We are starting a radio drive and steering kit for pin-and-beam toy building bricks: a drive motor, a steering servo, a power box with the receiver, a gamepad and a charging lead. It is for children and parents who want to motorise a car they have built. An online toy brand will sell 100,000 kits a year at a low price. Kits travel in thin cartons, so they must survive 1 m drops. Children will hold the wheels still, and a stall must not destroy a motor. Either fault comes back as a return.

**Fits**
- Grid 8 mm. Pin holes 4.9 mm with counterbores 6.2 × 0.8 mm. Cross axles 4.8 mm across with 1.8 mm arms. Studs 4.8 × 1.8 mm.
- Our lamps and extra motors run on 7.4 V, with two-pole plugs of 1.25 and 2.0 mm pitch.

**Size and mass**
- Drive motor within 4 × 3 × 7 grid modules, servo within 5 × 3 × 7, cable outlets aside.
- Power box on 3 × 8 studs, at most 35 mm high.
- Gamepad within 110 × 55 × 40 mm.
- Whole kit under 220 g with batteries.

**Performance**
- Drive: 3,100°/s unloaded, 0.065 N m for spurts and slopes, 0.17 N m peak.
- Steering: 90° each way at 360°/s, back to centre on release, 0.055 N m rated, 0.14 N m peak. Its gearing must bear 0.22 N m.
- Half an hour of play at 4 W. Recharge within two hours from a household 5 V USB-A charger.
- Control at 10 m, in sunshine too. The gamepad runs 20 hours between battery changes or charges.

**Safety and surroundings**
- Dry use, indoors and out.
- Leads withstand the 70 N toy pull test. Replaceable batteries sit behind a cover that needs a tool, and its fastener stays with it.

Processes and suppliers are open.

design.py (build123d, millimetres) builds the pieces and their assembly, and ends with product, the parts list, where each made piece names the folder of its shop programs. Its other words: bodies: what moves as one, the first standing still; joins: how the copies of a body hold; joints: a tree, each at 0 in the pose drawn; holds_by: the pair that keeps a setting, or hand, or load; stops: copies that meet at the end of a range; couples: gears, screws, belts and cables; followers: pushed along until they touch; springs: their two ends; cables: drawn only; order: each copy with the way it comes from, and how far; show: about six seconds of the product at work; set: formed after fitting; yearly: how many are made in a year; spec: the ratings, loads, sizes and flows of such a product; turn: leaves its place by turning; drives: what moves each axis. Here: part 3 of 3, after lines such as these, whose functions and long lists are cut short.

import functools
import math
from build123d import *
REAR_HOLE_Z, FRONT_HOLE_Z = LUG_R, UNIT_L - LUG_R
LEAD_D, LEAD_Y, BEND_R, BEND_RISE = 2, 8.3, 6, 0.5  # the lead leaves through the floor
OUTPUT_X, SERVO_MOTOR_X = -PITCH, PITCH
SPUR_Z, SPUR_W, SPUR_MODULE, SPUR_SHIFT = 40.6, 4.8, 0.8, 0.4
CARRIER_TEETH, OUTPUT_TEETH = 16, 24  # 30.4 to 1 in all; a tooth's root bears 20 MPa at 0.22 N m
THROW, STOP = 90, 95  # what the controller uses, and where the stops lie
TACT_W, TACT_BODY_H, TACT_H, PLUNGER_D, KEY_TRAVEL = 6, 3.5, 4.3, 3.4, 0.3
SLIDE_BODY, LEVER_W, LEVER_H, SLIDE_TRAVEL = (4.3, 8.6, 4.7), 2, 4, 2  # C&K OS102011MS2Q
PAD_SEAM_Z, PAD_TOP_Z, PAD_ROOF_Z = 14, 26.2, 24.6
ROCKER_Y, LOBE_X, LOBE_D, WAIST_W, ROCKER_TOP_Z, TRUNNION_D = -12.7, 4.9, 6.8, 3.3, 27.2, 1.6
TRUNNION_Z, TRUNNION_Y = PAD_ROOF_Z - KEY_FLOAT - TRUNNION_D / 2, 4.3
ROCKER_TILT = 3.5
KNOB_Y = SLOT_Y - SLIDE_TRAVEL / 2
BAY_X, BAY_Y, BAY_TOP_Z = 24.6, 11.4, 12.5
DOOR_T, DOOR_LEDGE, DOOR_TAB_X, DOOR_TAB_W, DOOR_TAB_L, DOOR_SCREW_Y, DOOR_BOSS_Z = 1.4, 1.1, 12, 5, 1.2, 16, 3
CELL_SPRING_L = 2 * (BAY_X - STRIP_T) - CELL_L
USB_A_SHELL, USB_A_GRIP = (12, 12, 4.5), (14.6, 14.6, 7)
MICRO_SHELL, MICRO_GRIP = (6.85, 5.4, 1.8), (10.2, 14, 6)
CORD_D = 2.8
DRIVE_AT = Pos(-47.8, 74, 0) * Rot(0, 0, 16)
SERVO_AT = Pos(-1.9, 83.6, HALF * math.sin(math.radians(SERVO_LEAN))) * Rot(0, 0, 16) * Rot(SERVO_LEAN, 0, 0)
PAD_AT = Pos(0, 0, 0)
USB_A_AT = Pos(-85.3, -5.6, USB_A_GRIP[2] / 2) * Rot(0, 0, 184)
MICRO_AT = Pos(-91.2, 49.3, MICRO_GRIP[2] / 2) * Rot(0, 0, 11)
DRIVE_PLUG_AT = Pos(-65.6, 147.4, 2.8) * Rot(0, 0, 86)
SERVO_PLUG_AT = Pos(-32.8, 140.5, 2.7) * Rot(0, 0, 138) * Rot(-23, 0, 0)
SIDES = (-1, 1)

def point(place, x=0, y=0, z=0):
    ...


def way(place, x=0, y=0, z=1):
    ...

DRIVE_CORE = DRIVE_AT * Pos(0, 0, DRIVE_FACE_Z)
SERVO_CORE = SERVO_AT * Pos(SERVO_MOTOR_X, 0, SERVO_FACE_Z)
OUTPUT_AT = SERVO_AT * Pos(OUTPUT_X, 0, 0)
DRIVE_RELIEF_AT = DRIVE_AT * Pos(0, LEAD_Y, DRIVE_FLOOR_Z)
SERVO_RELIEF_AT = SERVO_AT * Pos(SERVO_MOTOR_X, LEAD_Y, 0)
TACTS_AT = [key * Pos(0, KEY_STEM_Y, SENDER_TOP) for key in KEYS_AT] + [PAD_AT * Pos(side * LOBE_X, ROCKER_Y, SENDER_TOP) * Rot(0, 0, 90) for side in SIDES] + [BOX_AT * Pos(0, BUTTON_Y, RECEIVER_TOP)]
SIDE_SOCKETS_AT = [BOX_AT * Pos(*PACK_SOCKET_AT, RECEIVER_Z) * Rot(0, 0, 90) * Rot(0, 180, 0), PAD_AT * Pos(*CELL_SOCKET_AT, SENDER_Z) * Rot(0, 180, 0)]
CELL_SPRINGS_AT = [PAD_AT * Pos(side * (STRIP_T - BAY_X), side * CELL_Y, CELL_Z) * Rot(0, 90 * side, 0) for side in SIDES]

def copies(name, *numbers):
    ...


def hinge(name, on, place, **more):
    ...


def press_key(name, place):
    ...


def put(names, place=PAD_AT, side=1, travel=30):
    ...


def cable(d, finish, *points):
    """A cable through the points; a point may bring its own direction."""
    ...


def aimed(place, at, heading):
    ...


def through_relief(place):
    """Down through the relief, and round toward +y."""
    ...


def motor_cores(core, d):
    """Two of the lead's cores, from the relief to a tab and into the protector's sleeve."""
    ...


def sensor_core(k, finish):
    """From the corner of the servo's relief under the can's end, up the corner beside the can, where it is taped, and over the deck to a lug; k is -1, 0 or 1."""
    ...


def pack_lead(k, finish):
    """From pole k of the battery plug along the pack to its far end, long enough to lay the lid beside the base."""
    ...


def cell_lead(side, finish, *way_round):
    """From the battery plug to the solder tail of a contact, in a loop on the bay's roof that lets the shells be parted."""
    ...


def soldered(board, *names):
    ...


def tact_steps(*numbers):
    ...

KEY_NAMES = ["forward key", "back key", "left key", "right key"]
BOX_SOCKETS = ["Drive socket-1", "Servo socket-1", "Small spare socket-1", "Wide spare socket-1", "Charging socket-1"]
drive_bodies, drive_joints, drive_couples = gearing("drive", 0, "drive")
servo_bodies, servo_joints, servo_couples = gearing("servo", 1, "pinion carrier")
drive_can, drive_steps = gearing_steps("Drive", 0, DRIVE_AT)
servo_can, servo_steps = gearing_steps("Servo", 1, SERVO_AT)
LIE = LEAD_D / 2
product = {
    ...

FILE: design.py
    "joins": [
        ["Pinion-1", "Drive motor rotor-1", "press"], ["Pinion-2", "Servo motor rotor-1", "press"], ["Lens-1", "Pad upper shell-1", "glue"],
        *soldered("Drive motor can-1", "Suppression capacitor-1", "Drive thermal protector-1"), *soldered("Servo motor can-1", "Suppression capacitor-2", "Servo thermal protector-1"),
        ["Splice sleeve-1", "Drive thermal protector-1", "press"], ["Splice sleeve-2", "Servo thermal protector-1", "press"],  # shrunk on
        ["Door insert-1", "Pad lower shell-1", "press"],  # set in hot
        *soldered("Receiver board-1", *BOX_SOCKETS, "Battery socket-1", "Tact switch-7"),
        *soldered("Transmitter board-1", "Cell socket-1", "Slide switch-1", *copies("Tact switch", *range(1, 7))),
        ["Battery plug-1", "Battery socket-1", "press"], ["Cell plug-1", "Cell socket-1", "press"],  # plugged, and held by the friction of their contacts
        *soldered("Bridge contact-1", "Cell spring-1"), *soldered("End contact-2", "Cell spring-2"),
        ["Foam tape-1", "Box base-1", "glue"], ["Battery pack-1", "Foam tape-1", "glue"],
    ],
    "joints": [
        hinge("drive", "cases", DRIVE_AT * Pos(0, 0, FRONT_HOLE_Z)), *drive_joints,
        hinge("steer", "cases", OUTPUT_AT * Pos(0, 0, FRONT_HOLE_Z), range=[-STOP, STOP]),
        hinge("pinion carrier", "cases", SERVO_AT * Pos(SERVO_MOTOR_X, 0, SPUR_Z + SPUR_W / 2)), *servo_joints,
        *[press_key(name, place) for name, place in zip(KEY_NAMES + ["left lobe switch", "right lobe switch", "power button"], TACTS_AT)],
        hinge("rocker", "cases", PAD_AT * Pos(0, ROCKER_Y, TRUNNION_Z) * Rot(-90, 0, 0), range=[-ROCKER_TILT, ROCKER_TILT]),
        {"name": "slider", "type": "slide", "on": "cases", "moves": "slider", "at": point(PAD_AT, 0, KNOB_Y, PAD_ROOF_Z), "axis": [0, 1, 0], "range": [0, SLIDE_TRAVEL], "holds_by": ["Slide switch lever-1", "Slide switch-1"]},
    ],
    "couples": [
        *drive_couples,
        {"follows": "pinion carrier", "drive": "steer", "ratio": -OUTPUT_TEETH / CARRIER_TEETH, "between": ["Pinion carrier-1", "Servo output-1"]},
        *servo_couples,
    ],
    "followers": [{"joint": f"{side} lobe switch", "between": [f"Tact switch plunger-{n}", "Rocker key-1"], "toward": -1} for side, n in (("left", 5), ("right", 6))],
    "stops": [{"joint": "steer", "at": side * STOP, "between": ["Servo output-1", "Servo cap-1"]} for side in SIDES],
    "springs": [{"copy": f"Cell spring-{n}", "from": ["cases", point(place)], "to": ["cases", point(place, z=CELL_SPRING_L)]} for n, place in enumerate(CELL_SPRINGS_AT, 1)],
    "drives": [
        # The speed is that without load. Rated torque takes 0.72 A and is for spurts and slopes: a model on the level takes about half, and the protector on the can ends a long pull.
        {"joint": "drive", "by": ["Drive motor can-1", "Drive motor rotor-1"], "rated": 0.065, "peak": 0.17, "speed": 3100},
        # The controller reads the sensor and drives the output to either lock and home again, short of the stops. Rated torque takes 0.4 A and the peak 1 A.
        {"joint": "steer", "by": ["Servo motor can-1", "Servo motor rotor-1"], "rated": 0.055, "peak": 0.14, "speed": 360},
    ],
    # Rails. Pack, 7.4 V and 4 A: two poles of the battery plug each way, then a resettable 3 A fuse, the bridges and the 3.3 V regulator (30 mA, controller and radio).
    # USB, 5 V and 0.6 A: step-up charger, 8.4 V and 0.3 A to the pack, whose thermistor it reads on the plug's fifth pole. Two AAA cells, 3 V and 25 mA: slide switch, then the transmitter.
    # Each bridge limits its own current, on stall and on reversal; all four together take 4 A at most.
    # Drive motor: bridge U3 (1.9 A), XH socket, its lead, protector. Servo motor: bridge U8 (1 A), SH socket, two cores of its lead, protector.
    # Position sensor: the other three cores, with 3.3 V from a controller pin through 220 ohm, ground, and the wiper to a converter input.
    # Spare sockets: bridge U4 (0.8 A) for a third motor, and bridge U7 (0.3 A) for lamps.
    # The power button has the controller put the bridges to sleep and drop the sensor's supply, so that no socket is live; there are no brakes or fans.
    "cables": [
        cable(LEAD_D, "black rubber", *through_relief(DRIVE_RELIEF_AT * Rot(0, 0, 180)), aimed(DRIVE_AT, (-6, -2.7, 1.6), (-1, 0, -0.1)), *[(x, y, LIE) for x, y in (
            (-61.6, 66), (-61.2, 50.3), (-59.2, 38.8), (-55.4, 30), (-48, 23.5), (-38, 24), (-29.3, 37), (-26.5, 46.3), (-22.8, 63), (-18.6, 77.8), (-18.6, 87), (-23.4, 95.7),
            (-24.9, 105), (-22.1, 116.9), (-22.9, 127.3), (-26.5, 135.6), (-33, 141.6), (-44, 144.1))], (-53, 145.7, 1.7), aimed(DRIVE_PLUG_AT, (0, 0, 0), (0, 1, 0))),
        cable(LEAD_D, "black rubber", *through_relief(SERVO_RELIEF_AT), *[(x, y, LIE) for x, y in ((4, 112), (20, 124), (30.6, 138), (32, 148), (29.4, 159.2), (22.6, 166), (12.9, 167.1), (-3.8, 162.7), (-16.9, 155.9))],
              (-27.4, 146.7, 3.4), aimed(SERVO_PLUG_AT, (0, 0, 0), (0, 1, 0))),
        *motor_cores(DRIVE_CORE, 0.8), *motor_cores(SERVO_CORE, 0.6),
        *[sensor_core(k, f"{colour} plastic") for k, colour in enumerate(("green", "white", "yellow"), -1)],
        *[pack_lead(k, f"{colour} plastic") for k, colour in enumerate(("red", "black", "white", "black", "red"))],
        cell_lead(-1, "red plastic", (-32.6, 10.6, 14.5), (-26, 12.4, 14.6), (-10, 11, 14.5), (-4.6, 3, 14.5), (-10, -5, 14.5), (-21, -5.9, 15)),
        cell_lead(1, "black plastic", (-30.4, 9.4, 14.5), (-24, 10.6, 14.6), (-13, 9.6, 14.5), (-9.6, 6.2, 14.5), (-13.4, 3.4, 14.5), (-21, 5.6, 15)),
        cable(CORD_D, "white plastic", aimed(MICRO_AT, (0, -MICRO_GRIP[1] - 4.6, 0), (0, -1, 0)), (-89.6, 23, 3), (-95.2, 12.4, 4), (-98.6, 1.6, 6), (-92.6, -5.6, 9), (-87.6, 1.6, 9.4), (-87.2, 16, 7.6), (-84.4, 27, 6),
              (-82.2, 38, 7), (-83, 45.4, 4.6), (-84, 40, 1.5), (-85.4, 27, 1.6), aimed(USB_A_AT, (0, -USB_A_GRIP[1] - 4.6, 0), (0, 1, 0))),
        cable(1.2, "white plastic", (-73.5, 15.3, 7), (-80.4, 19.3, 7), (-85, 21.4, 9.2), (-90, 20.2, 8), (-93, 19.6, 3.6), (-88, 20, 0.6), (-83.4, 19.8, 3), (-80.4, 16.4, 4.4), (-77.6, 12.6, 3.6), (-71.6, 8.5, 2)),
    ],
    # Each lead is soldered to its motor, and the servo's to its sensor, on the bench; the steps take them one by one
    # Both units are built front down. The lead's free end runs through the floor as the body comes over, and its crimps are pushed into the plug last.
    # Each battery plug comes on its wires and is plugged in just before its case is shut; the steps fit it with its board
    "order": [
        drive_can,
        {"group": "drive motor", "steps": [put("Motor nose-1"), put("Drive output-1", side=-1), *drive_steps, put("Motor body-1", side=-1, travel=35), put(copies("Motor screw", 1, 2), side=-1, travel=35)]},
        servo_can,
        {"group": "servo", "steps": [
            put("Servo cap-1", SERVO_AT), *[put(names, SERVO_AT, -1) for names in ("Servo output-1", "Pinion carrier-1", "Gear plate-1", ["Position sensor-1", "Position sensor rotor-1"])],
            *servo_steps, put("Servo body-1", SERVO_AT, -1, 50), put(copies("Servo screw", 1, 2), SERVO_AT, -1, 50)]},
        {"group": "receiver", "steps": [put("Receiver board-1"), put(BOX_SOCKETS, travel=10), *tact_steps(7), put("Battery socket-1", side=-1, travel=10)]},
        {"group": "lid", "steps": [
            put("Box lid-1"), put("Power button-1", side=-1), put("@receiver", side=-1), put(copies("Short screw", 1, 2), side=-1),
            {"put": ["Battery plug-1"], "from": way(SIDE_SOCKETS_AT[0], 0, 1, 0), "travel": 5.8}]},
        {"group": "power box", "steps": [put("Box base-1"), put("Foam tape-1"), put("Battery pack-1"), put("@lid"), put(copies("Short screw", 3, 4), side=-1)]},
        {"group": "transmitter", "steps": [
            put("Transmitter board-1"), *tact_steps(*range(1, 7)), put(["Slide switch-1", "Slide switch lever-1"], travel=10), put("Cell socket-1", side=-1, travel=10),
            {"put": ["Cell plug-1"], "from": way(SIDE_SOCKETS_AT[1], 0, 1, 0), "travel": 8}]},
        {"group": "pad face", "steps": [
            put("Pad upper shell-1"), {"put": ["Lens-1"], "path": [[0, 2.4, 0], [0, 0, -20]]}, put(copies("Key disc", 1, 2), side=-1), put(copies("Arrow key", 1, 2, 3, 4), side=-1),
            put(["Rocker key-1", "Slider-1"], side=-1), put("@transmitter", side=-1), put(copies("Short screw", 5, 6, 7, 8), side=-1)]},
        {"group": "bridge", "steps": [put("Bridge contact-1"), put("Cell spring-1", CELL_SPRINGS_AT[0], travel=10)]},
        {"group": "minus end", "steps": [put("End contact-2"), put("Cell spring-2", CELL_SPRINGS_AT[1], travel=10)]},
        {"group": "gamepad", "steps": [
            put("Pad lower shell-1"), put("Door insert-1", side=-1, travel=10), put("End contact-1", side=-1), put("@minus end", side=-1), put("@bridge", side=-1), put("@pad face"), put(copies("Short screw", 9, 10, 11, 12), side=-1),
            put(copies("Cell", 1, 2), side=-1),
            {"put": ["Battery door-1"], "turn": {"at": point(PAD_AT, 0, -BAY_Y - DOOR_LEDGE, 0), "axis": [1, 0, 0], "angle": -20}, "path": [[0, 3, -1.1], [0, 0, -20]]}, put("Door screw-1", side=-1)]},
        put("@drive motor", travel=60), put("@servo", travel=60), put("@power box", travel=40), put("@gamepad", travel=40),
        put(["Drive plug-1", "Servo plug-1"]), put(["USB-A plug-1", "USB-A shell-1"]), put(["Micro plug-1", "Micro shell-1"]),
    ],
    "show": [
        {"move": {"slider": SLIDE_TRAVEL, "power button": KEY_TRAVEL}, "seconds": 0.4},
        {"move": {"power button": 0, "forward key": KEY_TRAVEL}, "seconds": 0.2},
        {"move": {"drive": 540}, "seconds": 1.2, "steady": True},
        {"move": {"left key": KEY_TRAVEL, "steer": THROW, "drive": 900}, "seconds": 0.9},
        {"move": {"left key": 0, "right key": KEY_TRAVEL, "steer": -THROW, "drive": 1440}, "seconds": 1.4},
        {"move": {"right key": 0, "forward key": 0, "back key": KEY_TRAVEL, "steer": 0, "drive": 900}, "seconds": 1.4},
        {"move": {"back key": 0, "rocker": ROCKER_TILT, "drive": 720}, "seconds": 0.5},
    ],
    "spec": {"grams": 190, "volts": 7.4, "watts": 4, "run_hours": 0.5, "use": "toy",  # the mass is an estimate
             "loads": [{"joint": "drive", "newton_metres": 0.17}, {"joint": "steer", "newton_metres": 0.22}]},
}
